Builders of small automated machines need a double-acting tie-rod air cylinder to push, lift, clamp and transfer parts along a straight line. It runs all day on filtered, unoiled air from the machine's own valve. A guide in the machine takes side loads.

The load must be slowed before each end of the stroke by an air cushion, which a fitter sets from outside with a key. Nothing that the fitter turns may come out under pressure. The machine must be able to sense the piston's end positions from outside, without wiring in the cylinder. A fitter should be able to open the unit and change its seals.

It bolts to existing plates, rod fittings and hose fittings, so those interfaces are fixed. It is a mid-priced catalogue product: cost matters, but not ahead of tightness and service.

| Need | Target or limit |
|---|---|
| Bore, stroke | 32 mm; 200 mm, tolerance 0 to +1 |
| Working pressure | 0.5 to 10 bar; proof 15 bar |
| Payload along the rod | 20 kg at 5 bar, both directions |
| Top speed | 1,000 mm/s with light loads |
| Moving energy at each cushion | 2.2 J at 5 bar: 20 kg at 465 mm/s, 4 kg at 1,000 mm/s |
| Room around the body | 52 x 52 mm |
| Length, rod in | 370 mm at most, rod end included |
| Mass | 1.1 kg at most |
| Surroundings | -10 to 60 °C, indoors |
| Mounting, both ends | Four M6 screws on a 32.5 mm square (ISO 15552), entering up to 16 mm |
| Front pilot | For a 30 mm hole, e11 at the mounting face |
| Rod end | M10 x 1.25, 22 mm long |
| Ports | R 1/8 fittings, entering up to 7.4 mm |
| Volume | 20,000 a year |

---

**What the air and the load ask**

1. **Force.** The bore has 804 mm², and 691 mm² on the side of a 12 mm rod. At 5 bar that gives 402 N pushing and 346 N pulling. The payload weighs 20 x 9.81 = 196 N, so the weaker direction still has 1.76 times the weight. At 10 bar the forces are 804 and 691 N.

2. **Stopping.** The cushion takes more than the load's 2.2 J. The drive keeps pushing: 402 N over about 18.7 mm adds 7.5 J. Lowering 20 kg adds 196 N over the same way, another 3.7 J. The cushion, not the air force, therefore sets the loads at the ends. I estimate 12 to 15 bar of trapped air, and a last blow of about 6.5 kN with 20 kg. Both must be worked out for lowering too, and tested.

**Four corners that clamp and mount**

3. **Tie rods on the mounting square.** The plates claim the 32.5 mm square. If the tie rods sat at the middle of each side instead, each 5.3 mm rod would have to clear the 37 mm tube. Its centre would lie at least 21.15 mm out, and a 10 mm nut bore would make the cover 52.3 mm wide before it had any wall. That breaks the 52 mm limit, so rods and mounting screws share the corners and the covers are 46 mm square.

4. **One long nut for both.** A 22 mm sleeve nut lies in each corner. The tie rod enters from inside and the mounting screw from outside. The 6.1 mm hexagon socket lets an M6 screw pass to the thread behind it. The tie rods end 16.5 mm below the mounting faces, which leaves the screws their 16 mm. Screws pull on steel, not on cast threads.

5. **Preload.** At 5.1 N m each nut pulls about 5.1 / (0.2 x 0.006) = 4,250 N, or 17 kN for four. Proof pressure parts the covers with only 1.5 x 804 = 1,206 N, and the estimated blow is 6.5 kN, so the joints stay shut.

**A short body with its cushions inside the covers**

6. **Cushion pockets.** A 16 mm ring on each side of the piston enters a floating seal in the cover and shuts the main exhaust. Separate cushion chambers in the tube would add two 23.5 mm ring lengths, making 382 mm against the limit of 370. With the rings running into the covers, the length is 47 + 284 + 4 = 335 mm.

7. **Needle valve.** Trapped air leaves by a 1 mm drilling and past a cone in a 2 mm seat. The needle has three turns of 0.5 mm. Half a turn from shut opens about 0.3 mm² at the cone, nine tenths about 0.53 mm², which is where I expect it to work; with the drilling in line that passes as much as 0.44 mm² alone. Wide open, the cone leaves 1.6 mm², but the drilling holds the whole passage to about 0.7 mm², 1.6 times the expected setting. A 1.5 mm drilling would let it reach 1.2 mm², 2.7 times.

   A split spring-steel ring, 5.4 mm inside, holds the 5.9 mm head captive against the air, though not yet against a hard-turned key. It costs one more piece per cover, but a staked lip would shut in the needle's O-ring for good.

8. **Starting again.** On reversal the cushion seal lifts and air passes round it. Slots in the spigot's end spread that air across the piston.

**The moving set**

9. **Rod.** Hard-chromed C45 bar of 12 mm. Treated as a free column 248 mm long, it buckles at π² x 210,000 x 1,018 / (4 x 248²) = 8.6 kN, against 804 N. A 10 mm rod would leave only a 0.5 mm shoulder beside the 9 mm piston seat.

10. **Piston stack.** Front ring, piston and rear ring are clamped against the rod's shoulder. The rear ring is threaded M8 x 1 and serves as the nut, which saves a piece. The 6061-T6 piston carries one two-way seal, a magnet ring for outside switches and an acetal guide ring that keeps aluminium off aluminium.

11. **Rod guide.** A bronze bushing, 15 mm long, is pressed in from inside and traps the rod seal behind the nose's lip. It carries grease for life.

12. **Low starting pressure.** At 0.5 bar the pull is only 35 N. The piston seal is therefore squeezed just 6% (4.275 mm into 4 mm), for an estimated 20 N of drag.

**Tube and covers against the mass limit**

13. **Tube.** 6063-T6, 37 x 32 mm, bought anodised and polished inside. Steel with the same wall adds 62 cm³ x 5.15 g = 0.32 kg and takes the unit to 1.26 kg. Thinner steel could meet the limit, but would need its bore protected from rust in unoiled air. Aluminium also lets the magnet's field through.

14. **Covers.** At 20,000 a year, die casting pays for its tools. A380 keeps the pair near an estimated 0.19 kg; zinc would weigh about 2.4 times that and bring the unit to about 1.2 kg. Both covers share one outside form, with draft of 1° outside and 2° in the recesses. The front has a 13 mm nose, the rear a 4 mm boss. A blind pocket beside the port keeps the metal thin there.

**Making**

- Covers: die-cast with the pilot pads 0.3 mm fuller a side, turned in one chucking, drilled, grooved for the retaining rings, tapped, impregnated against pores, and painted with the pads masked. Before impregnation a 1° cutter mills the pads to 29.9 mm at the mounting face, on both covers, as they share the form.
- Tube: sawn from finished cylinder tube, faced and chamfered.
- Tie rods: cut from 5.3 mm wire, threads rolled, zinc plated. Nuts and needles: cold-headed and nickel plated.
- Rod: sawn, turned and milled. Piston, rings and bushing: turned.
- Bought: all seals and O-rings (NBR; cushion seals in TPU), guide ring, magnet ring, retaining rings and rod nut.
- Hoses: one R 1/8 fitting per cover, both on the same side. There are no cables.

**Assembly and service**

1. Push the rod seal into the front cover and press the bushing in behind it.
2. Fit the needles with their O-rings and snap the retaining rings in above them. Add cushion seals and tube gaskets.
3. Dress the piston. Stack ring, piston and threaded ring on the rod; tighten to 7 N m with locking compound.
4. Grease everything that slides. Slide the rod set into the tube from the front, then fit both covers.
5. Run a nut onto each tie rod's short thread, insert the rods from the rear, add the front nuts and tighten crosswise.
6. Test for leaks at 15 bar, for starting at 0.5 bar, and set the cushions. Fit the rod nut.

For service, the four front nuts open the unit. The rod seal can be changed through the nose. For a needle's O-ring, shut off and vent the air, pick the retaining ring out by its gap and unscrew the needle; a new ring goes in afterwards.

**Check against the brief**

The model draws the pilot pads at their milled size all the way down. From 0.5 mm below the mounting face they stay as cast, 0.3 mm fuller a side, where they touch nothing.

| Target | Verdict |
|---|---|
| Bore, stroke | Bore met: 32 mm. Stroke 200.6 mm, less 0.2 as the tie rods squeeze the tube: 200.4 mm against 200 to 201. Not shown with tolerances: those of tube, spigots and piston must together take off no more than 0.4 mm and add no more than 0.6 |
| 0.5 bar start | To be tested |
| 10 bar, 15 bar proof | Tube hoop stress 1.5 x 32 / 5 = 9.6 MPa at proof; tightness to be tested |
| 20 kg at 5 bar | Met: 346 N against 196 N in the weaker direction |
| 1,000 mm/s | To be tested; air moves at about 24 m/s in the 6.5 mm throat |
| 2.2 J cushions | To be tested, also with 20 kg going down |
| Room, length | Met: 46 x 46 mm; 335 mm |
| Mass | Met: 0.94 kg |
| -10 to 60 °C, all-day running on unoiled air | To be tested |
| Mounting screws | Met: 16.5 mm free |
| Front pilot | Met: milled to 29.9 ± 0.03 mm at the mounting face, so 29.87 to 29.93 mm against e11's 29.83 to 29.96 mm; the cutter's 1° takes it to 29.74 mm at the pads' ends. Pads left as cast would have only 0.06 mm upward, and die castings commonly scatter by more; 0.03 mm of paint a side would use up that margin, so the pads are masked |
| Rod end | Met: 22 mm, of which 19.5 mm is thread |
| Ports | Met: full parallel thread down to 7.5 mm depth |
| Cushion setting | Met for the key, which passes the 5.4 mm retaining ring. The ring overlaps the head by 0.25 mm a side, and its hold is to be tested at 15 bar with the key turned hard against it: the air pushes with only 1.5 x 28.3 = 42 N, but the ring's groove yields at an estimated 4.7 x 160 = 750 N, which the key reaches at about 0.6 N m. A hand easily turns it harder, so this need stays open: the ring and its groove must be made deeper, or the needle given a solid stop |
| Outside sensing | To be tested with the switches |
| Seal service | Met: the needles' O-rings come out once their retaining rings are removed; the other seals can be reached, the piston's O-ring only by breaking the locking compound |
| Volume, cost | Processes suit 20,000 a year; not costed |

**Trade-offs and open points**

- Payload and top speed don't hold together.
- At 10 bar the cushion needs 10 x 804 / 603 = 13.3 bar merely to balance the drive. Speed must come down there. Lowering 20 kg takes (804 + 196) N / 603 mm², or 16.6 bar, which is above proof at any speed; a lower pressure or load for that case must be set before release.
- The needles work close to their seats and must not be run fully open under load. A key can still do it, and past a 1.5 mm drilling 20 kg would then arrive hardly braked. The 1 mm drilling limits this, but how hard 20 kg still arrives must be tested, and the drilling made smaller if the blow is too great. Light, fast loads may lose some range of setting.
- The piston stops metal on metal, with no bumper. The blow may add to the clamp load on the brass ring at the rod's 41 mm² shoulder: at worst (4,375 + 6,500) / 41 = 265 MPa, where half-hard C360 is sure of only about 170 MPa. I can't accept that: the shoulder must be wider or the ring of steel, and that seat then needs an endurance test.
- Only the press fit stops the bushing from following the rod inward, so both diameters are gauged.
- The nut seats bear 4,250 / 34.3 = 124 MPa. Tightening to 10 N m would nearly double that, so torque must be controlled.

design.py (build123d, millimetres) builds the pieces and their assembly, and ends with product, the parts list, where each made piece names the folder of its shop programs. Its other words: bodies: what moves as one, the first standing still; joins: how the copies of a body hold; joints: a tree, each at 0 in the pose drawn; holds_by: the pair that keeps a setting, or hand, or load; flexible: thin and springy; stops: copies that meet at the end of a range; order: each copy with the way it comes from, and how far; show: about six seconds of the product at work; yearly: how many are made in a year; spec: the ratings, loads, sizes and flows of such a product; drives: what moves each axis; tools: tool points with their payload; tolerances: datums, sizes and fits that matter, by piece.

FILE: design.py
"""Double-acting tie-rod air cylinder with adjustable cushions, bore 32, stroke 200."""

import functools
import math

from build123d import *


# Main sizes
BORE = 32
STROKE = 200
TRAVEL = STROKE + 0.6  # the tight tie rods shorten the tube by 0.2, which leaves the stroke within 0 to +1
ROD_OUT = 3
BODY_L = 84 + STROKE
TUBE_D = 37
EDGE = 0.3  # broken edges
LEAD = 0.5  # lead-in chamfers
SEAL_LEAD_L, SEAL_LEAD_R = 1.2, 0.5  # entry cones that a seal passes
MOUTH_ANGLE = 30  # a side, at the mouths of the nose and the needle bores

# Ratings. Payload and speed don't hold together: the moving mass may bring 2.2 J into a cushion,
# which is 20 kg at 465 mm/s, or 4 kg at 1000 mm/s. At 5 bar the trapped air then stays under the proof pressure.
RATED_BAR, MOST_BAR, PROOF_BAR = 5, 10, 15
PAYLOAD_KG = 20  # along the rod: half the push at 5 bar; a guide in the host machine takes side loads
TOP_SPEED = 1000
CUSHION_JOULES, ROD_SET_KG = 2.2, 0.35
NUT_TORQUE = 5.1  # N m, for the tie-rod nuts and for the M6 mounting screws that go into them

# Covers, as cast: z runs inward from the mounting face, the port face looks along +Y
COVER_W, COVER_L, COVER_R = 46, 27, 3
TIE_PITCH = 32.5  # ISO 15552 mounting square, 4 x M6
DRAFT_OUT, DRAFT_IN = 1, 2
NOSE_D, NOSE_L = 24, 13
# Four pads make the ISO 15552 pilot, 30 e11 at the mounting face: cast 0.3 fuller a side, milled to this size, masked from the paint
PILOT_D, PAD_W, PAD_L = 29.9, 9.5, 4.5
REAR_BOSS_L = 4
BOSS_D = 14
RIM_DROP = 1.5
RECESS_W = 40
RECESS_FLOOR = 23
RIB_W, RIB_DROP = 3, 2.5
CAST_FILLET, CAST_ROUND = 0.8, 0.5
EJECTOR_D, EJECTOR_DEPTH, EJECTOR_CIRCLE = 3, 0.2, 18
PORT_BOSS_D, NEEDLE_SHELF, PORT_BOSS_DRAFT = 15, 15, 5
PORT_PAD_W, PORT_PAD_FROM, PORT_PAD_TO = 24, 2.5, 25.5  # a flat on the drafted side, square to port and needle
CORING_X, CORING_Z, CORING_L, CORING_W = 4.5, 22.4, 9.5, 4  # blind pocket that keeps the metal behind the port thin
CORING_FLOOR_D, CORING_DRAFT = 24, 2.5

# Covers, as machined
SPIGOT_D, SPIGOT_L = BORE - 0.1, 5
SPIGOT_END = COVER_L + SPIGOT_L
GROOVE_WALL = 1.5  # between a seal groove and the end face
GASKET_ID, GASKET_CORD, GASKET_ROOT_D, GASKET_GROOVE_W = 29.5, 1.5, 29.6, 2
POCKET_D, POCKET_MOUTH_D, REAR_POCKET_FLOOR = 18, 19, 0
CUSHION_GROOVE_D, CUSHION_GROOVE_W = 22, 4.6  # the seal floats 0.6 along the axis
GROOVE_TOP = SPIGOT_END - GROOVE_WALL
VENT_W, VENT_DEPTH, VENT_DRAFT = 3, 0.5, 15
NOSE_BORE = 13.5
ROD_GROOVE_W = 4.5  # the rod seal's room in the bushing's seat, between the nose's lip and the bushing
ROD_GROOVE_Z = GROOVE_WALL - NOSE_L
BUSH_D, BUSH_L, BUSH_PRESS = 16, 15, 0.05  # seat bored to H7, bushing turned to h7
BUSH_BORE = 12.05  # closes by 0.02 as it is pressed in
BUSH_FLANGE_D, BUSH_FLANGE_L = 17.6, 1.5  # stops on the pocket's floor
BUSH_LEAD_L = 0.8  # of the cones on seat and bushing
GREASE_GROOVE_D, GREASE_GROOVE_W = 13, 2
BUSH_Z = ROD_GROOVE_Z + ROD_GROOVE_W
FRONT_POCKET_FLOOR = BUSH_Z + BUSH_L - BUSH_FLANGE_L
TIE_HOLE_D, NUT_BORE_D = 6.4, 10  # ISO 273 fine, for a wide seat under the nut
TIE_HOLE_LEAD = 0.8

# Port and cushion valve; depths run from the port face
PORT_D, PORT_PITCH, PORT_DRILL = 9.728, 0.907, 8.6
PORT_THREAD_L, PORT_TAP_LEAD = 7.5, 2.5  # a fitting enters 7.4 at most
PORT_TAP_DEPTH = PORT_THREAD_L + PORT_TAP_LEAD
PORT_X, PORT_Z = 4, 13
PORT_DEPTH, THROAT_D, THROAT_DEPTH = 11.5, 6.5, 19
NEEDLE_X, NEEDLE_Z = -6.5, 21
NEEDLE_BORE, NEEDLE_BORE_L, NEEDLE_MOUTH_D = 6, 6.5, 6.5  # the mouth is wider than the O-ring on the needle
NEEDLE_M, NEEDLE_PITCH, NEEDLE_TAP_DEPTH = 4, 0.5, 13
SEAT_D, SEAT_DEPTH = 2, 14
BYPASS_D, BYPASS_Y = 1, 11  # narrow, to limit what a wide-open needle lets through
RETAINER_D, RETAINER_ID, RETAINER_T = 7, 5.4, 0.7  # removable ring that keeps the needle captive
RETAINER_GAP = 2.5  # closes as the ring goes in, and gives a pick its hold
RETAINER_DEPTH, RETAINER_GROOVE_W = 0.8, 0.8

# Cushion needle; lengths run from the top of its head
NEEDLE_HEAD_D, NEEDLE_HEAD_L = NEEDLE_BORE - 0.1, 3
NEEDLE_SEAL_ID, NEEDLE_SEAL_CORD, NEEDLE_GROOVE_D, NEEDLE_GROOVE_W = 4.2, 1, 4.4, 1.4
NEEDLE_WIRE, NEEDLE_THREAD_FROM, NEEDLE_THREAD_TO = 3.6, 3.7, 8.7  # the wire rolls to 6g, nickel included
NEEDLE_RELIEF_D = 3.2  # enters the tapped hole freely, so that the needle stops on its cone and not on its thread
NEEDLE_STEM_D, NEEDLE_TIP_D, NEEDLE_CONE_L, NEEDLE_L = 2.4, 1.2, 3, 13
NEEDLE_KEY, NEEDLE_KEY_DEPTH = 2.55, 2  # for an ISO 2936 key of 2.5
NEEDLE_TURNS = 3  # from the seat to the retaining ring; it stands half open
NEEDLE_SUNK = RETAINER_DEPTH + RETAINER_T + NEEDLE_TURNS * NEEDLE_PITCH / 2

# Tube, tie rods and their sleeve nuts
TUBE_L = BODY_L - 2 * COVER_L
# The mouth is wider than piston seal and gasket, and leaves an end face of 230 mm2: 74 MPa under the tie rods,
# and 145 MPa if the mounting screws are overtightened to 10 N m
TUBE_LEAD_L, TUBE_LEAD_R = 1.2, 0.4
TIE_M, TIE_THREAD_PITCH, TIE_D = 6, 1, 5.3  # the wire rolls to 6g, zinc included
TIE_SHORT, TIE_LONG = 7.5, 10.5  # thread lengths; the rear nut is run onto the short one first
TIE_SUNK = 16.5  # leaves the M6 mounting threads free for 16
TIE_L = BODY_L - 2 * TIE_SUNK
SLEEVE_D, SLEEVE_SUNK, SLEEVE_KEY, SLEEVE_KEY_DEPTH = 9.6, 1.5, 6.1, 4  # socket for an ISO 2936 key of 6
SLEEVE_MOUTH_D = 7.2
SLEEVE_L, SLEEVE_SEAT_EDGE = 22, 0.2
NUT_SEAT = SLEEVE_SUNK + SLEEVE_L

# Piston, cushion ring, cushion nut and seals; z runs rearward from the piston's front face
PISTON_D, PISTON_L = 31.4, TUBE_L - TRAVEL - 2 * SPIGOT_L
SEAL_GROOVE = (2, 3.4, 24)  # start, width, root diameter
MAGNET_GROOVE = (7, 4.2, 24)
WEAR_GROOVE = (13.2, 4.2, 29)
PISTON_SEAL_W, PISTON_SEAL_BEAD = 3, 1.4
PISTON_SEAL_ID, PISTON_SEAL_OD = 23.8, 32.35  # free; squeezed only 6%, so that the rod starts at 0.5 bar
MAGNET_D, MAGNET_W, MAGNET_GAP = 31, 4, 0.5
WEAR_D, WEAR_W, WEAR_GAP = BORE - 0.1, 4, 1.5
STEM_D = 9  # the rod's seat for cushion ring, piston and cushion nut
PISTON_GASKET_BORE = 11.4
RING_D, RING_L, RING_ENTRY_D, RING_ENTRY_L = 16, 23.5, 14, 2.5  # outside of both cushion ring and cushion nut
CUSHION_L = 19  # about the travel that is left when these meet the seal's lip
CUSHION_NUT_PILOT, CUSHION_NUT_THREAD_TO = 5.5, 18
CUSHION_NUT_KEY, CUSHION_NUT_KEY_DEPTH = 8.1, 4.5  # for an ISO 2936 key of 8, tightened to 7 N m
CUSHION_SEAL_D, CUSHION_SEAL_W, NOTCH_W, NOTCH_DEPTH, NOTCHES = 21, 4, 3.5, 0.6, 8

# Piston rod; z runs rearward from the tip
ROD_D, STEM_PLAY = 12, 0.03  # piston-rod bar, sold ground to f7, hard chromed and polished
ROD_REACH = 47  # front face to tip, retracted
ROD_M, ROD_PITCH, ROD_END_L, ROD_THREAD_L, ROD_RELIEF_D = 10, 1.25, 22, 19.5, 8.2  # ISO 4395 rod end M10 x 1.25
FLATS_AF, FLATS_L, FLATS_TURN = 10, 6, 25
STEM_M, STEM_PITCH, STEM_THREAD_L, STEM_RUN_OUT = 8, 1, 12.5, 2  # this thread takes the blow at the stops, so it has no undercut
THREAD_LEAD = 1
PISTON_ON_ROD = ROD_REACH + SPIGOT_END + TRAVEL
ROD_SHOULDER = PISTON_ON_ROD - RING_L
ROD_L = PISTON_ON_ROD + PISTON_L + CUSHION_NUT_THREAD_TO - LEAD
ROD_NUT_AF, ROD_NUT_H, ROD_NUT_CORNER_R = 16, 5, 1  # ISO 4035 M10 x 1.25
ROD_NUT_AT, ROD_NUT_TURN = 15.5, 13

# Sections (radius, z) of the bought lip seals, drawn free, so that the lips reach into what they press on
ROD_SEAL_W, ROD_SEAL_LIP_Z, CUSHION_LIP_END = 4, 3.7, 3.3
ROD_SEAL_SECTION = [
    (6.7, 0), (BUSH_D / 2, 0), (BUSH_D / 2, 1.8), (8.25, ROD_SEAL_LIP_Z), (8.1, ROD_SEAL_W), (7.6, ROD_SEAL_W),  # heel and outer lip
    (7.3, 2), (6.8, 2),  # the U, open to the pressure
    (6.4, ROD_SEAL_W), (5.9, ROD_SEAL_W), (5.75, ROD_SEAL_LIP_Z), (6.1, 1.8), (6.1, 0.6),  # rod lip
    (5.85, -1.3), (6.6, -1.3),  # wiper
]
CUSHION_SEAL_SECTION = [
    (8.3, 0), (10.4, 0), (CUSHION_SEAL_D / 2, CUSHION_LIP_END), (10.4, CUSHION_SEAL_W), (9.6, CUSHION_SEAL_W),  # seat face and notched crown
    (9.5, 1.5), (9, 1.5), (8.6, CUSHION_LIP_END), (8, CUSHION_LIP_END), (7.7, 3),  # lip, open to the cylinder chamber
]

UP = (Align.CENTER, Align.CENTER, Align.MIN)


def slope(degrees):
    return math.tan(math.radians(degrees))


def half_section(points, plane=Plane.XZ):
    """The closed outline (radius, height) of a round piece or hole."""
    with BuildSketch(plane, mode=Mode.PRIVATE) as section:
        with BuildLine():
            Polyline(*points, close=True)
        make_face()
    return section.sketch


def tie_square():
    return GridLocations(TIE_PITCH, TIE_PITCH, 2, 2)


def hub_r(z):
    return NOSE_D / 2 + (z + NOSE_L) * slope(DRAFT_IN)


def level(shapes, z):
    """Those that lie flat at height z."""
    return shapes.filter_by(lambda s: abs(s.bounding_box().min.Z - z) < 0.01 and s.bounding_box().size.Z < 0.01)


def off_axis(shape):
    return math.hypot(shape.center().X, shape.center().Y)


def inside_corners(part):
    """The sharp inside edges of a solid."""
    sides, found = {}, ShapeList()
    for face in part.faces():
        for edge in face.edges():
            sides.setdefault(edge, []).append(face)
    for edge, faces in sides.items():
        first, second = faces[0].normal_at(edge @ 0.5), faces[-1].normal_at(edge @ 0.5)
        if first.cross(second).dot(edge % 0.5) < -0.2:
            found.append(edge)
    return found


def on_rim(edge):
    """True for the outer edge of the rim, and its steps up to the corner bosses."""
    middle, box = edge @ 0.5, edge.bounding_box()
    upright = edge.geom_type == GeomType.LINE and box.size.Z > 1
    return max(abs(middle.X), abs(middle.Y)) > COVER_W / 2 - CAST_ROUND and 0.01 < box.max.Z < RIM_DROP + 0.01 and not upright


def drafted(sketch, start, end, angle):
    """A prism from z = start to end that widens on the way by the draft angle."""
    with BuildPart(mode=Mode.PRIVATE) as prism:
        extrude(Plane.XY.offset(start) * sketch, amount=end - start, dir=(0, 0, 1))
        draft(prism.faces().filter_by(Plane.XY, reverse=True), Plane.XY.offset(start), -angle)
    return prism.part


def cover_hub():
    """The cone round the rod, with the four pilot pads."""
    with BuildSketch(mode=Mode.PRIVATE) as cross:
        Rectangle(PAD_W, COVER_W)
        Rectangle(COVER_W, PAD_W)
    arms = drafted(cross.sketch, -PAD_L, COVER_L, DRAFT_IN)
    front_r, back_r = (PILOT_D / 2 + z * slope(DRAFT_OUT) for z in (-PAD_L, COVER_L))
    with BuildPart(mode=Mode.PRIVATE) as hub:
        with Locations((0, 0, -PAD_L)):
            Cone(front_r, back_r, PAD_L + COVER_L, rotation=(0, 0, 45), align=UP)
        add(arms, mode=Mode.INTERSECT)
        fillet(hub.edges().filter_by(lambda e: e.center().Z < 0 or e.center().Z < COVER_L - 1 and off_axis(e) > NOSE_D / 2), CAST_FILLET)
        with Locations((0, 0, -NOSE_L)):
            Cone(hub_r(-NOSE_L), hub_r(COVER_L), NOSE_L + COVER_L, rotation=(0, 0, 45), align=UP)
    return hub.part


def port_boss():
    """The boss round the port and the shelf over the needle, between the two ribs of the port side."""
    with BuildPart(mode=Mode.PRIVATE) as boss:
        with BuildSketch(Plane.XZ):
            with Locations((PORT_X, PORT_Z)):
                SlotCenterPoint(Vector(0, PORT_BOSS_D).rotate(Axis.Z, PORT_BOSS_DRAFT), (0, 0), PORT_BOSS_D)
            with Locations((0, NEEDLE_SHELF)):
                Rectangle(TIE_PITCH, COVER_L - NEEDLE_SHELF, align=(Align.CENTER, Align.MIN))
        extrude(amount=-COVER_W / 2)
        Box(COVER_W, COVER_W, COVER_L, rotation=(0, 0, 45), align=Align.MIN, mode=Mode.INTERSECT)
    return boss.part


def port_pad():
    with BuildPart(mode=Mode.PRIVATE) as pad:
        with Locations((0, COVER_W / 2, PORT_PAD_FROM)):
            Box(PORT_PAD_W, 1, PORT_PAD_TO - PORT_PAD_FROM, align=(Align.CENTER, Align.MAX, Align.MIN))
    return pad.part


def cover_envelope():
    """The four drafted sides, widest at the tube."""
    with BuildSketch(mode=Mode.PRIVATE) as square:
        shrunk = COVER_L * slope(DRAFT_OUT)
        RectangleRounded(COVER_W - 2 * shrunk, COVER_W - 2 * shrunk, COVER_R - shrunk)
    return drafted(square.sketch, 0, COVER_L, DRAFT_OUT)


@functools.cache
def cover_body():
    """The cast outside of the front cover, from its nose to the face that the tube bears on."""
    with BuildSketch(mode=Mode.PRIVATE) as recess:
        Rectangle(RECESS_W, RECESS_W)
    with BuildSketch(mode=Mode.PRIVATE) as boss:
        with Locations((TIE_PITCH / 2, TIE_PITCH / 2)):
            Circle(BOSS_D / 2)
            Rectangle(BOSS_D, BOSS_D, align=Align.MIN)
    with BuildSketch(mode=Mode.PRIVATE) as ribs:
        for turn in (45, -45):
            Rectangle(TIE_PITCH * math.sqrt(2), RIB_W, rotation=turn)
    with BuildPart(mode=Mode.PRIVATE) as body:
        with Locations((0, 0, RIM_DROP)):
            Box(2 * COVER_W, 2 * COVER_W, COVER_L - RIM_DROP, align=UP)
        add(drafted(recess.sketch, RIM_DROP, RECESS_FLOOR, -DRAFT_IN), mode=Mode.SUBTRACT)
        corner_boss = drafted(boss.sketch, 0, COVER_L, DRAFT_IN)
        with PolarLocations(0, 4):
            add(corner_boss)
        add(drafted(ribs.sketch, RIB_DROP, COVER_L, DRAFT_IN))
        add(port_boss())
        add(cover_envelope(), mode=Mode.INTERSECT)
        add(cover_hub())
        fillet(inside_corners(body.part), CAST_FILLET)
        fillet(body.edges().filter_by(on_rim) + level(body.edges(), 0) + level(body.edges(), -NOSE_L), CAST_ROUND)
        add(port_pad())
    return body.part


def front_body():
    with BuildPart(mode=Mode.PRIVATE) as body:
        add(cover_body())
        with Locations((0, 0, -NOSE_L)), PolarLocations(EJECTOR_CIRCLE / 2, 4, 45):
            Cone(EJECTOR_D / 2, EJECTOR_D / 2 - EJECTOR_DEPTH, EJECTOR_DEPTH, align=UP, mode=Mode.SUBTRACT)
    return body.part


def rear_body():
    with BuildPart(mode=Mode.PRIVATE) as body:
        add(cover_body())
        split(bisect_by=Plane.XY.offset(-REAR_BOSS_L))
        fillet(level(body.edges(), -REAR_BOSS_L), EDGE)
    return body.part


def vent_slots():
    """A cross of slots in the spigot's end: air reaches the whole piston while this lies on its stop."""
    with BuildSketch(mode=Mode.PRIVATE) as cross:
        toward_bypass = math.degrees(math.atan2(BYPASS_Y, NEEDLE_X))
        for turn in (0, 90):
            Rectangle(COVER_W, VENT_W, rotation=toward_bypass + turn)
    return drafted(cross.sketch, SPIGOT_END - VENT_DEPTH, SPIGOT_END + 2, VENT_DRAFT)


def port_coring():
    """A blind pocket in the port face, formed by the die's slide."""
    with BuildSketch(mode=Mode.PRIVATE) as mouth:
        SlotOverall(CORING_L, CORING_W)
    blade = drafted(mouth.sketch, 0, COVER_W / 2, -CORING_DRAFT)
    with BuildPart(mode=Mode.PRIVATE) as pocket:
        with Locations(Location((CORING_X, COVER_W / 2, CORING_Z), (90, 0, 0))):
            add(blade)
        Cylinder(CORING_FLOOR_D / 2, COVER_L, align=UP, mode=Mode.SUBTRACT)
        fillet(pocket.edges().filter_by(lambda e: off_axis(e) < CORING_FLOOR_D / 2 + 0.1), CAST_ROUND)
    return pocket.part


def side_hole(x, z, steps):
    """A stepped hole in the port face, from its outline (radius, depth)."""
    plane = Plane(origin=(x, COVER_W / 2, z), x_dir=(1, 0, 0), z_dir=(0, 0, -1))
    section = half_section([(0, steps[0][1]), *steps, (0, steps[-1][1])], plane)
    with BuildPart(mode=Mode.PRIVATE) as hole:
        revolve(section, Axis(plane.origin, plane.y_dir))
    return hole.part


def finished_cover(body, inner_bore):
    """A cover with its spigot, cushion pocket, tie-rod holes, port and needle valve; inner_bore continues the pocket."""
    gasket_z, groove_z = GROOVE_TOP - GASKET_GROOVE_W, GROOVE_TOP - CUSHION_GROOVE_W
    spigot = half_section([
        (0, COVER_L), (SPIGOT_D / 2, COVER_L), (SPIGOT_D / 2, gasket_z), (GASKET_ROOT_D / 2, gasket_z),
        (GASKET_ROOT_D / 2, GROOVE_TOP), (SPIGOT_D / 2, GROOVE_TOP), (SPIGOT_D / 2, SPIGOT_END - EDGE),
        (SPIGOT_D / 2 - EDGE, SPIGOT_END), (0, SPIGOT_END)])
    pocket = half_section([
        (0, SPIGOT_END), (POCKET_MOUTH_D / 2 + EDGE, SPIGOT_END), (POCKET_MOUTH_D / 2, SPIGOT_END - EDGE),
        (POCKET_MOUTH_D / 2, GROOVE_TOP), (CUSHION_GROOVE_D / 2, GROOVE_TOP), (CUSHION_GROOVE_D / 2, groove_z),
        (POCKET_D / 2, groove_z), *inner_bore, (0, inner_bore[-1][1])])
    port = side_hole(PORT_X, PORT_Z, [
        (PORT_D / 2 + LEAD, 0), (PORT_D / 2, LEAD), (PORT_D / 2, PORT_TAP_DEPTH), (PORT_DRILL / 2, PORT_TAP_DEPTH),
        (PORT_DRILL / 2, PORT_DEPTH), (THROAT_D / 2, PORT_DEPTH), (THROAT_D / 2, THROAT_DEPTH)])
    tap_drill = NEEDLE_M - NEEDLE_PITCH
    retainer_end = RETAINER_DEPTH + RETAINER_GROOVE_W
    mouth = [
        (NEEDLE_MOUTH_D / 2 + EDGE, 0), (NEEDLE_MOUTH_D / 2, EDGE), (NEEDLE_MOUTH_D / 2, RETAINER_DEPTH),
        (RETAINER_D / 2, RETAINER_DEPTH), (RETAINER_D / 2, retainer_end), (NEEDLE_MOUTH_D / 2, retainer_end),
        (NEEDLE_BORE / 2, retainer_end + (NEEDLE_MOUTH_D - NEEDLE_BORE) / 2 / slope(MOUTH_ANGLE))]
    valve = side_hole(NEEDLE_X, NEEDLE_Z, [
        *mouth, (NEEDLE_BORE / 2, NEEDLE_BORE_L), (NEEDLE_M / 2, NEEDLE_BORE_L),
        (NEEDLE_M / 2, NEEDLE_TAP_DEPTH), (tap_drill / 2, NEEDLE_TAP_DEPTH), (tap_drill / 2, SEAT_DEPTH),
        (SEAT_D / 2, SEAT_DEPTH), (SEAT_D / 2, THROAT_DEPTH)])
    tie_section = half_section([
        (0, 0), (NUT_BORE_D / 2 + EDGE, 0), (NUT_BORE_D / 2, EDGE), (NUT_BORE_D / 2, NUT_SEAT), (TIE_HOLE_D / 2, NUT_SEAT),
        (TIE_HOLE_D / 2, COVER_L - TIE_HOLE_LEAD), (TIE_HOLE_D / 2 + TIE_HOLE_LEAD, COVER_L), (0, COVER_L)])
    with BuildPart(mode=Mode.PRIVATE) as tie_hole:
        revolve(tie_section)
    with BuildPart() as cover:
        add(body)
        chamfer(level(cover.edges(), COVER_L), EDGE)
        revolve(spigot)
        revolve(pocket, mode=Mode.SUBTRACT)
        add([vent_slots(), port_coring()], mode=Mode.SUBTRACT)
        with tie_square():
            add(tie_hole.part, mode=Mode.SUBTRACT)
        add([port, valve], mode=Mode.SUBTRACT)
        with Locations((NEEDLE_X, BYPASS_Y, SPIGOT_END)):
            Hole(BYPASS_D / 2, SPIGOT_END - NEEDLE_Z)
    return cover.part


def make_front_cover():
    """The rod seal goes straight down the bushing's seat, heel first; in service it is changed through the nose."""
    return finished_cover(front_body(), [
        (POCKET_D / 2, FRONT_POCKET_FLOOR), (BUSH_D / 2 + EDGE, FRONT_POCKET_FLOOR), (BUSH_D / 2, FRONT_POCKET_FLOOR - BUSH_LEAD_L),
        (BUSH_D / 2, ROD_GROOVE_Z), (NOSE_BORE / 2 + EDGE, ROD_GROOVE_Z), (NOSE_BORE / 2, ROD_GROOVE_Z - EDGE),
        (NOSE_BORE / 2, EDGE / slope(MOUTH_ANGLE) - NOSE_L), (NOSE_BORE / 2 + EDGE, -NOSE_L)])


def make_rear_cover():
    return finished_cover(rear_body(), [(POCKET_D / 2, REAR_POCKET_FLOOR)])


def make_tube():
    """Cylinder tube, sold drawn to H9, hard anodised and polished inside to Ra 0.4."""
    section = half_section([
        (BORE / 2 + TUBE_LEAD_R, 0), (TUBE_D / 2, 0), (TUBE_D / 2, TUBE_L), (BORE / 2 + TUBE_LEAD_R, TUBE_L),
        (BORE / 2, TUBE_L - TUBE_LEAD_L), (BORE / 2, TUBE_LEAD_L)])
    with BuildPart() as tube:
        revolve(section)
    return tube.part


def make_tie_rod():
    with BuildPart() as rod:
        Cylinder(TIE_D / 2, TIE_L, align=UP)
        Cylinder(TIE_M / 2, TIE_LONG, align=UP)
        with Locations((0, 0, TIE_L - TIE_SHORT)):
            Cylinder(TIE_M / 2, TIE_SHORT, align=UP)
        chamfer(level(rod.edges(), 0) + level(rod.edges(), TIE_L), LEAD)
    return rod.part


def make_tie_rod_nut():
    with BuildPart() as nut:
        Cylinder(SLEEVE_D / 2, SLEEVE_L, align=UP)
        chamfer(level(nut.edges(), 0), LEAD)
        chamfer(level(nut.edges(), SLEEVE_L), SLEEVE_SEAT_EDGE)
        with BuildSketch():
            RegularPolygon(SLEEVE_KEY / 2, 6, major_radius=False)
        extrude(amount=SLEEVE_KEY_DEPTH, mode=Mode.SUBTRACT)
        with Locations((0, 0, SLEEVE_L)):
            CounterSinkHole(TIE_M / 2, TIE_M / 2 + SLEEVE_SEAT_EDGE, counter_sink_angle=90)
        Cone(SLEEVE_MOUTH_D / 2, 0, SLEEVE_MOUTH_D / 2, align=UP, mode=Mode.SUBTRACT)
    return nut.part


def make_piston_rod():
    shaft, stem, stem_end = ROD_D / 2, (STEM_D - STEM_PLAY) / 2, ROD_L - STEM_THREAD_L - STEM_RUN_OUT
    section = half_section([
        (0, 0), (ROD_M / 2 - THREAD_LEAD, 0), (ROD_M / 2, THREAD_LEAD), (ROD_M / 2, ROD_THREAD_L),
        (ROD_RELIEF_D / 2, ROD_THREAD_L), (ROD_RELIEF_D / 2, ROD_END_L),
        (shaft - SEAL_LEAD_R, ROD_END_L), (shaft, ROD_END_L + SEAL_LEAD_L), (shaft, ROD_SHOULDER),
        (stem, ROD_SHOULDER), (stem, stem_end - SEAL_LEAD_L), (STEM_M / 2, stem_end),
        (STEM_M / 2, ROD_L - THREAD_LEAD), (STEM_M / 2 - THREAD_LEAD, ROD_L), (0, ROD_L)])
    with BuildPart() as rod:
        revolve(section)
        with Locations((0, 0, ROD_END_L)), GridLocations(FLATS_AF + ROD_D, 0, 2, 1):
            Box(ROD_D, ROD_D, FLATS_L, align=UP, mode=Mode.SUBTRACT)
    return rod.part


def make_piston():
    with BuildPart() as piston:
        Cylinder(PISTON_D / 2, PISTON_L, align=UP)
        with Locations(Plane.YX):
            CounterBoreHole(STEM_D / 2, PISTON_GASKET_BORE / 2, GASKET_GROOVE_W)
        chamfer(level(piston.edges(), 0) + level(piston.edges(), PISTON_L), EDGE)
        with BuildSketch(Plane.XZ):
            for start, width, root in (SEAL_GROOVE, MAGNET_GROOVE, WEAR_GROOVE):
                with Locations((root / 2, start)):
                    Rectangle(BORE - root, width, align=Align.MIN)
        revolve(mode=Mode.SUBTRACT)
    return piston.part


def make_cushion_ring():
    section = half_section([
        (STEM_D / 2 + EDGE, 0), (RING_D / 2, 0), (RING_D / 2, RING_L - RING_ENTRY_L), (RING_ENTRY_D / 2, RING_L),
        (STEM_D / 2 + EDGE, RING_L), (STEM_D / 2, RING_L - EDGE), (STEM_D / 2, EDGE)])
    with BuildPart() as ring:
        revolve(section)
    return ring.part


def make_cushion_nut():
    """The rear cushion ring: piloted on the rod, it is also the nut that clamps the piston."""
    section = half_section([
        (STEM_D / 2 + EDGE, 0), (RING_D / 2, 0), (RING_D / 2, RING_L - RING_ENTRY_L), (RING_ENTRY_D / 2, RING_L),
        (CUSHION_NUT_KEY / 2 + THREAD_LEAD, RING_L), (STEM_M / 2, RING_L - THREAD_LEAD),
        (STEM_M / 2, CUSHION_NUT_PILOT), (STEM_D / 2, CUSHION_NUT_PILOT), (STEM_D / 2, EDGE)])
    with BuildPart() as nut:
        revolve(section)
        with BuildSketch(Plane.XY.offset(RING_L)):
            RegularPolygon(CUSHION_NUT_KEY / 2, 6, major_radius=False)
        extrude(amount=-CUSHION_NUT_KEY_DEPTH, mode=Mode.SUBTRACT)
    return nut.part


def make_bushing():
    """Guides the rod, stores its grease and retains the rod seal."""
    outside, bore, collar = (BUSH_D + BUSH_PRESS) / 2, BUSH_BORE / 2, BUSH_L - BUSH_FLANGE_L
    section = half_section([
        (bore + EDGE, 0), (outside - EDGE, 0), (outside, BUSH_LEAD_L), (outside, collar), (BUSH_FLANGE_D / 2, collar),
        (BUSH_FLANGE_D / 2, BUSH_L), (bore + LEAD, BUSH_L), (bore, BUSH_L - LEAD), (bore, EDGE)])
    with BuildPart() as bush:
        revolve(section)
        with Locations((0, 0, BUSH_L / 2)):
            Cylinder(GREASE_GROOVE_D / 2, GREASE_GROOVE_W, mode=Mode.SUBTRACT)
    return bush.part


def make_cushion_needle():
    groove_from, groove_to = (NEEDLE_HEAD_L - NEEDLE_GROOVE_W) / 2, (NEEDLE_HEAD_L + NEEDLE_GROOVE_W) / 2
    section = half_section([
        (0, 0), (NEEDLE_HEAD_D / 2, 0), (NEEDLE_HEAD_D / 2, groove_from), (NEEDLE_GROOVE_D / 2, groove_from),
        (NEEDLE_GROOVE_D / 2, groove_to), (NEEDLE_HEAD_D / 2, groove_to), (NEEDLE_HEAD_D / 2, NEEDLE_HEAD_L - EDGE),
        (NEEDLE_HEAD_D / 2 - EDGE, NEEDLE_HEAD_L), (NEEDLE_RELIEF_D / 2, NEEDLE_HEAD_L), (NEEDLE_RELIEF_D / 2, NEEDLE_THREAD_FROM),
        (NEEDLE_M / 2, NEEDLE_THREAD_FROM), (NEEDLE_M / 2, NEEDLE_THREAD_TO), (NEEDLE_STEM_D / 2, NEEDLE_THREAD_TO + LEAD),
        (NEEDLE_STEM_D / 2, NEEDLE_L - NEEDLE_CONE_L), (NEEDLE_TIP_D / 2, NEEDLE_L), (0, NEEDLE_L)])
    with BuildPart() as needle:
        revolve(section)
        with BuildSketch():
            RegularPolygon(NEEDLE_KEY / 2, 6, major_radius=False)
        extrude(amount=NEEDLE_KEY_DEPTH, mode=Mode.SUBTRACT)
    return needle.part


def make_rod_seal():
    section = half_section(ROD_SEAL_SECTION)
    with BuildPart() as seal:
        revolve(section)
    return seal.part


def make_piston_seal():
    """A narrow sealing bead inside and outside; it seals both ways, and grease lies beside the beads."""
    with BuildPart() as seal:
        with BuildSketch(Plane.XZ):
            span = (PISTON_SEAL_OD - PISTON_SEAL_ID) / 2 - PISTON_SEAL_BEAD
            with Locations(((PISTON_SEAL_OD + PISTON_SEAL_ID) / 4, 0)):
                RectangleRounded(span, PISTON_SEAL_W, EDGE)
                with GridLocations(span, 0, 2, 1):
                    Circle(PISTON_SEAL_BEAD / 2)
        revolve()
    return seal.part


def make_cushion_seal():
    """Chamber pressure seats its back face; port pressure lifts it, and air passes round it and through the notches."""
    section = half_section(CUSHION_SEAL_SECTION)
    with BuildPart() as seal:
        revolve(section)
        with Locations((0, 0, CUSHION_SEAL_W - NOTCH_DEPTH)), PolarLocations(CUSHION_SEAL_D / 2, NOTCHES):
            Box(2 * NOTCH_W, NOTCH_W, NOTCH_DEPTH, align=UP, mode=Mode.SUBTRACT)
    return seal.part


def split_ring(outside, inside, width, gap):
    """A ring that springs at its split, to pass over the piston's lands or into a needle's bore."""
    with BuildPart() as ring:
        with BuildSketch():
            Circle(outside / 2)
            Circle(inside / 2, mode=Mode.SUBTRACT)
            with Locations((-outside / 2, 0)):
                Rectangle(outside / 2, gap, mode=Mode.SUBTRACT)
        extrude(amount=width)
    return ring.part


def make_wear_ring():
    return split_ring(WEAR_D, WEAR_GROOVE[2], WEAR_W, WEAR_GAP)


def make_magnet_ring():
    return split_ring(MAGNET_D, MAGNET_GROOVE[2], MAGNET_W, MAGNET_GAP)


def make_retaining_ring():
    return split_ring(RETAINER_D, RETAINER_ID, RETAINER_T, RETAINER_GAP)


def make_rod_nut():
    land, drop = ROD_NUT_AF / 2 - EDGE, 2 * slope(30)
    crown = half_section([
        (ROD_M / 2 + EDGE, 0), (land, 0), (land + 2, drop), (land + 2, ROD_NUT_H - drop),
        (land, ROD_NUT_H), (ROD_M / 2 + EDGE, ROD_NUT_H), (ROD_M / 2, ROD_NUT_H - EDGE), (ROD_M / 2, EDGE)])
    with BuildPart() as nut:
        with BuildSketch() as hexagon:
            RegularPolygon(ROD_NUT_AF / 2, 6, major_radius=False)
            fillet(hexagon.vertices(), ROD_NUT_CORNER_R)
        extrude(amount=ROD_NUT_H)
        revolve(crown, mode=Mode.INTERSECT)
    return nut.part


def o_ring(bore, cord):
    with BuildPart() as ring:
        Torus((bore + cord) / 2, cord / 2)
    return ring.part


def make_tube_gasket():
    return o_ring(GASKET_ID, GASKET_CORD)


def make_piston_gasket():
    return o_ring(STEM_D, GASKET_CORD)


def make_needle_seal():
    return o_ring(NEEDLE_SEAL_ID, NEEDLE_SEAL_CORD)


# Places: the cylinder lies along y with its rod toward -y and its ports toward -x
AXIS_Z = COVER_W / 2
FRONT = Location(Plane(origin=(0, 0, AXIS_Z), x_dir=(0, 0, -1), z_dir=(0, 1, 0)))
REAR = Location(Plane(origin=(0, BODY_L, AXIS_Z), x_dir=(0, 0, 1), z_dir=(0, -1, 0)))
COVERS = (FRONT, REAR)
ROD = Location((0, -ROD_REACH - ROD_OUT, AXIS_Z), (-90, 0, 0))
PISTON = ROD * Pos(0, 0, PISTON_ON_ROD)
NEEDLES = [cover * Location((NEEDLE_X, COVER_W / 2 - NEEDLE_SUNK, NEEDLE_Z), (90, 0, 0)) for cover in COVERS]


def in_groove(groove, width=0):
    return PISTON * Pos(0, 0, groove[0] + (groove[1] - width) / 2)


def spot(place, x=0, y=0, z=0):
    return [round(v, 3) for v in (place * Pos(x, y, z)).position]


if __name__ == "__main__":
    tie_rod, tie_rod_nut = make_tie_rod(), make_tie_rod_nut()
    needle, needle_seal = make_cushion_needle(), make_needle_seal()
    retaining_ring = make_retaining_ring()
    cushion_seal, tube_gasket = make_cushion_seal(), make_tube_gasket()
    assembly = Compound(children=[
        FRONT * make_front_cover(),  # Front cover-1
        REAR * make_rear_cover(),  # Rear cover-1
        FRONT * Pos(0, 0, COVER_L) * make_tube(),  # Tube-1
        *[FRONT * corner * Pos(0, 0, TIE_SUNK) * tie_rod for corner in tie_square()],  # Tie rod
        *[cover * corner * Pos(0, 0, SLEEVE_SUNK) * tie_rod_nut for cover in COVERS for corner in tie_square()],  # Tie-rod nut
        FRONT * Pos(0, 0, BUSH_Z) * make_bushing(),  # Bushing-1
        FRONT * Pos(0, 0, ROD_GROOVE_Z) * make_rod_seal(),  # Rod seal-1
        *[cover * Pos(0, 0, GROOVE_TOP - CUSHION_GROOVE_W) * cushion_seal for cover in COVERS],  # Cushion seal
        *[cover * Pos(0, 0, GROOVE_TOP - GASKET_GROOVE_W / 2) * tube_gasket for cover in COVERS],  # Tube gasket
        *[place * needle for place in NEEDLES],  # Cushion needle
        *[place * Pos(0, 0, NEEDLE_HEAD_L / 2) * needle_seal for place in NEEDLES],  # Needle seal
        *[place * Pos(0, 0, RETAINER_DEPTH - NEEDLE_SUNK) * retaining_ring for place in NEEDLES],  # Retaining ring
        ROD * Rot(0, 0, FLATS_TURN) * make_piston_rod(),  # Piston rod-1
        ROD * Location((0, 0, ROD_NUT_AT), (0, 0, ROD_NUT_TURN)) * make_rod_nut(),  # Rod nut-1
        PISTON * make_piston(),  # Piston-1
        PISTON * Rot(180, 0, 0) * make_cushion_ring(),  # Cushion ring-1
        PISTON * Pos(0, 0, PISTON_L) * make_cushion_nut(),  # Cushion nut-1
        PISTON * Pos(0, 0, GASKET_GROOVE_W / 2) * make_piston_gasket(),  # Piston gasket-1
        in_groove(SEAL_GROOVE) * make_piston_seal(),  # Piston seal-1
        in_groove(MAGNET_GROOVE, MAGNET_W) * make_magnet_ring(),  # Magnet ring-1
        in_groove(WEAR_GROOVE, WEAR_W) * make_wear_ring(),  # Wear ring-1
    ])

FORWARD, BACKWARD, PORT_SIDE = [0, -1, 0], [0, 1, 0], [-1, 0, 0]
PUSH_PER_BAR, PULL_PER_BAR = math.pi / 40 * BORE**2, math.pi / 40 * (BORE**2 - ROD_D**2)  # newtons
RETRACTED, EXTENDED = -ROD_OUT, TRAVEL - ROD_OUT
FRONT_NUTS, REAR_NUTS = ([f"Tie-rod nut-{first + k}" for k in range(4)] for first in (1, 5))
NEEDLE_RANGE = [-180 * NEEDLE_TURNS, 180 * NEEDLE_TURNS]  # open, shut


def thread(male, d, pitch, start, end):
    return {"male": male, "d": d, "pitch": pitch, "from": start, "to": end}


def axial_thread(male, d, pitch, start, end):
    return thread(male, d, pitch, [0, 0, start], [0, 0, end])


COVER_THREADS = [
    thread(False, PORT_D, PORT_PITCH, *([PORT_X, COVER_W / 2 - depth, PORT_Z] for depth in (LEAD, PORT_TAP_DEPTH))),
    thread(False, NEEDLE_M, NEEDLE_PITCH, *([NEEDLE_X, COVER_W / 2 - depth, NEEDLE_Z] for depth in (NEEDLE_BORE_L, NEEDLE_TAP_DEPTH))),
]


def in_port(cover):
    return spot(cover, PORT_X, COVER_W / 2 - 2, PORT_Z)


def in_chamber(cover):
    return spot(cover, 0, BORE / 2 - 4, SPIGOT_END + ROD_OUT / 2)


def allowed_speed(kg):
    """The speed in mm/s at which this load may enter a cushion."""
    return min(TOP_SPEED, round(1000 * math.sqrt(2 * CUSHION_JOULES / (kg + ROD_SET_KG))))


def put(copies, way, travel):
    return {"put": [copies] if isinstance(copies, str) else copies, "from": way, "travel": travel}


product = {
    "name": "Tie-rod air cylinder 32 x 200, double acting, with air cushions",
    "yearly": 20000,
    "pieces": {
        "Front cover": {"folder": "front_cover", "material": "aluminium A380", "finish": "#4e5052 paint", "threads": COVER_THREADS},
        "Rear cover": {"folder": "rear_cover", "material": "aluminium A380", "finish": "#4e5052 paint", "threads": COVER_THREADS},
        "Tube": {"folder": "tube", "material": "aluminium 6063-T6", "finish": "anodised aluminium"},
        "Tie rod": {"folder": "tie_rod", "material": "steel C45", "finish": "zinc steel",
                    "threads": [axial_thread(True, TIE_M, TIE_THREAD_PITCH, *ends) for ends in ((0, TIE_LONG), (TIE_L - TIE_SHORT, TIE_L))]},
        "Tie-rod nut": {"folder": "tie_rod_nut", "material": "cold-heading steel C10C", "finish": "nickel",
                        "threads": [axial_thread(False, TIE_M, TIE_THREAD_PITCH, SLEEVE_KEY_DEPTH, SLEEVE_L)]},
        "Bushing": {"folder": "bushing", "material": "phosphor bronze", "finish": "bronze"},
        "Cushion needle": {"folder": "cushion_needle", "material": "cold-heading steel C10C", "finish": "nickel",
                           "threads": [axial_thread(True, NEEDLE_M, NEEDLE_PITCH, NEEDLE_THREAD_FROM, NEEDLE_THREAD_TO)]},
        "Piston rod": {"folder": "piston_rod", "material": "steel C45", "finish": "chrome",
                       "threads": [axial_thread(True, ROD_M, ROD_PITCH, 0, ROD_THREAD_L), axial_thread(True, STEM_M, STEM_PITCH, ROD_L - STEM_THREAD_L, ROD_L)]},
        "Piston": {"folder": "piston", "material": "aluminium 6061-T6", "finish": "aluminium"},
        "Cushion ring": {"folder": "cushion_ring", "material": "brass C360", "finish": "brass"},
        "Cushion nut": {"folder": "cushion_nut", "material": "brass C360", "finish": "brass",
                        "threads": [axial_thread(False, STEM_M, STEM_PITCH, CUSHION_NUT_PILOT, CUSHION_NUT_THREAD_TO)]},
        "Rod seal": {"bought": f"pneumatic rod seal with wiper {ROD_D} x {BUSH_D} x {ROD_SEAL_W}", "material": "rubber NBR", "finish": "black rubber"},
        "Piston seal": {"bought": f"double-acting pneumatic piston seal {BORE} x {SEAL_GROOVE[2]} x {PISTON_SEAL_W}",
                        "material": "rubber NBR", "finish": "black rubber"},
        "Cushion seal": {"bought": f"floating pneumatic cushion seal {RING_D} x {CUSHION_SEAL_D} x {CUSHION_SEAL_W}",
                         "material": "TPU", "finish": "#d8c890 plastic"},
        "Wear ring": {"bought": f"split piston guide ring {BORE} x {WEAR_GROOVE[2]} x {WEAR_W}",
                      "material": "acetal (POM)", "finish": "white plastic", "flexible": True},
        "Rod nut": {"bought": "ISO4035 M10x1.25", "finish": "nickel"},
        "Retaining ring": {"bought": f"split retaining ring of flat spring wire {RETAINER_D} x {RETAINER_ID} x {RETAINER_T}, zinc-flake coated",
                           "material": "spring steel C75S", "finish": "zinc steel", "flexible": True},
        "Tube gasket": {"bought": f"ORING {GASKET_ID}x{GASKET_CORD}", "material": "rubber NBR"},
        "Piston gasket": {"bought": f"ORING {STEM_D}x{GASKET_CORD}", "material": "rubber NBR"},
        "Needle seal": {"bought": f"ORING {NEEDLE_SEAL_ID}x{NEEDLE_SEAL_CORD}", "material": "rubber NBR"},
        "Magnet ring": {"bought": f"split rubber-bonded ferrite magnet ring {MAGNET_D} x {MAGNET_GROOVE[2]} x {MAGNET_W}",
                        "material": "rubber NBR", "finish": "#3a302c plastic", "grams": 4},  # ferrite powder in NBR
    },
    "bodies": {
        "barrel": ["Tube-1", "Front cover-1", "Rear cover-1", "Retaining ring-1", "Retaining ring-2"],
        "rod": ["Piston rod-1", "Rod nut-1", "Piston-1", "Cushion ring-1", "Cushion nut-1",
                "Piston gasket-1", "Piston seal-1", "Magnet ring-1", "Wear ring-1"],
        "front needle": ["Cushion needle-1", "Needle seal-1"],
        "rear needle": ["Cushion needle-2", "Needle seal-2"],
    },
    "joints": [
        {"name": "stroke", "type": "turn-slide", "on": "barrel", "moves": "rod", "at": spot(FRONT), "axis": FORWARD,
         "range": [RETRACTED, EXTENDED]},
        {"name": "front cushion", "type": "screw", "on": "barrel", "moves": "front needle", "at": spot(NEEDLES[0]), "axis": [1, 0, 0],
         "pitch": NEEDLE_PITCH, "range": NEEDLE_RANGE, "holds_by": ["Needle seal-1", "Front cover-1"]},
        {"name": "rear cushion", "type": "screw", "on": "barrel", "moves": "rear needle", "at": spot(NEEDLES[1]), "axis": [1, 0, 0],
         "pitch": NEEDLE_PITCH, "range": NEEDLE_RANGE, "holds_by": ["Needle seal-2", "Rear cover-1"]},
    ],
    "stops": [
        {"joint": "stroke.slide", "at": RETRACTED, "between": ["Piston-1", "Rear cover-1"]},
        {"joint": "stroke.slide", "at": EXTENDED, "between": ["Piston-1", "Front cover-1"]},
        *[{"joint": "front cushion", "at": end, "between": ["Cushion needle-1", stop]}
          for end, stop in zip(NEEDLE_RANGE, ("Retaining ring-1", "Front cover-1"))],
        *[{"joint": "rear cushion", "at": end, "between": ["Cushion needle-2", stop]}
          for end, stop in zip(NEEDLE_RANGE, ("Retaining ring-2", "Rear cover-1"))],
    ],
    # Supply: air at 0.5 to 10 bar from the host machine's five-port valve, to the two Rp 1/8 ports. No electric parts, so no cables.
    # Rated and peak are the push at 5 and 10 bar; the pull is less, 346 and 691 N
    # The top speed holds for light loads; "cushion" in the spec gives the speed for each load
    "drives": [{"joint": "stroke.slide", "by": ["Tube-1", "Piston-1"], "rated": round(RATED_BAR * PUSH_PER_BAR),
                "peak": round(MOST_BAR * PUSH_PER_BAR), "speed": TOP_SPEED, "brake": False}],
    "tools": [{"on": "Piston rod-1", "at": spot(ROD), "payload_kg": PAYLOAD_KG}],
    "joins": [["Bushing-1", "Front cover-1", "press"],
              ["Cushion nut-1", "Piston rod-1", "glue"]],  # locking compound in thread and pilot
    # Only its press fit keeps the bushing, and the rod seal behind it, from following the rod inward
    "tolerances": {
        "Front cover": {"features": [{"at": [BUSH_D / 2, 0, BUSH_Z + BUSH_L / 2], "size": "H7"}]},
        "Bushing": {"features": [{"at": [(BUSH_D + BUSH_PRESS) / 2, 0, BUSH_L / 2], "size": "h7"}]},
    },
    # Greased for life as they go together: every seal, the rod seal's U, the bushing's groove, the wear ring, the rod and the tube's bore
    # The finished cylinder is tried for leaks at the proof pressure, for its start at 0.5 bar, and for its cushions
    "order": [
        {"group": "front valve", "steps": [{"put": ["Cushion needle-1"]}, put("Needle seal-1", PORT_SIDE, 10)]},
        {"group": "rear valve", "steps": [{"put": ["Cushion needle-2"]}, put("Needle seal-2", PORT_SIDE, 10)]},
        {"group": "front end", "steps": [
            {"put": ["Front cover-1"]}, put("Rod seal-1", BACKWARD, 50), put("Bushing-1", BACKWARD, 45),
            put("@front valve", PORT_SIDE, 20), put("Retaining ring-1", PORT_SIDE, 20), put("Cushion seal-1", BACKWARD, 15), put("Tube gasket-1", BACKWARD, 15)]},
        {"group": "rear end", "steps": [
            {"put": ["Rear cover-1"]}, put("@rear valve", PORT_SIDE, 20), put("Retaining ring-2", PORT_SIDE, 20), put("Cushion seal-2", FORWARD, 15), put("Tube gasket-2", FORWARD, 15)]},
        {"group": "piston set", "steps": [
            {"put": ["Piston-1"]}, put("Magnet ring-1", BACKWARD, 25), put("Piston seal-1", FORWARD, 15),
            put("Wear ring-1", BACKWARD, 15), put("Piston gasket-1", FORWARD, 10)]},
        {"group": "rod set", "steps": [
            {"put": ["Piston rod-1"]}, put("Cushion ring-1", BACKWARD, 75), put("@piston set", BACKWARD, 55),
            put("Cushion nut-1", BACKWARD, 25)]},
        *[{"group": f"tie bolt {k}", "steps": [{"put": [f"Tie rod-{k}"]}, put(nut, BACKWARD, 15)]} for k, nut in enumerate(REAR_NUTS, 1)],
        {"put": ["Tube-1"]},
        put("@rod set", FORWARD, 270),
        put("@front end", FORWARD, 95),
        put("@rear end", BACKWARD, 40),
        *[put(f"@tie bolt {k}", BACKWARD, 280) for k in range(1, 5)],
        put(FRONT_NUTS, FORWARD, 40),
        put("Rod nut-1", FORWARD, 30),
    ],
    "show": [
        {"move": {"front cushion": 216, "rear cushion": 216}, "seconds": 0.8},
        {"move": {"stroke.slide": EXTENDED - CUSHION_L}, "seconds": 1.3, "steady": True},
        {"move": {"stroke.slide": EXTENDED}, "seconds": 0.8},
        {"move": {"stroke.turn": 90}, "seconds": 0.8},
        {"move": {"stroke.slide": RETRACTED + CUSHION_L}, "seconds": 1.3, "steady": True},
        {"move": {"stroke.slide": RETRACTED}, "seconds": 0.8},
    ],
    "spec": {
        "size": [COVER_W, ROD_OUT + ROD_REACH + BODY_L + REAR_BOSS_L, COVER_W],
        "grams": 940,
        "cushion": {"joules": CUSHION_JOULES, "kg_and_mm_s": [[kg, allowed_speed(kg)] for kg in (4, 10, PAYLOAD_KG)]},
        "proof_bar": PROOF_BAR,
        "tie_rod_nut_newton_metres": NUT_TORQUE,
        "mounting_screw_newton_metres": NUT_TORQUE,
        "grease": "lithium soap, NLGI 2, 5 g; the air needs no oil",
        "mates": [["Piston rod-1", "M10x1.25"], ["Front cover-1", "Rp1/8"], ["Rear cover-1", "Rp1/8"], ["Tie-rod nut-1", "M6"], ["Tie-rod nut-5", "M6"]],
        "work": [{"drive": "stroke.slide", "by": "fluid", "out": "stroke.slide", "travel": STROKE,
                  "newtons": round(9.81 * PAYLOAD_KG), "rated": round(RATED_BAR * PULL_PER_BAR)}],
        "loads": [{"in": "Tube-1", "bar": MOST_BAR},
                  {"on": "Piston rod-1", "newtons": round(MOST_BAR * PUSH_PER_BAR), "way": BACKWARD, "at": spot(ROD)},
                  {"on": "Piston rod-1", "newtons": round(MOST_BAR * PULL_PER_BAR), "way": FORWARD, "at": spot(ROD)}],
        "flows": [
            # each port to its chamber, at mid stroke
            *[{"of": "air", "bar": MOST_BAR, "in": in_port(cover), "out": in_chamber(cover), "open": {"stroke.slide": STROKE / 2}}
              for cover in COVERS],
            # the trapped air to its port, past the needle, with the piston in its cushion
            *[{"of": "air", "bar": MOST_BAR, "in": in_chamber(cover), "out": in_port(cover),
               "open": {"stroke.slide": at, valve: NEEDLE_RANGE[0]}, "shut": {"stroke.slide": at, valve: NEEDLE_RANGE[1]}}
              for cover, valve, at in ((FRONT, "front cushion", EXTENDED - ROD_OUT), (REAR, "rear cushion", 0))],
        ],
    },
}
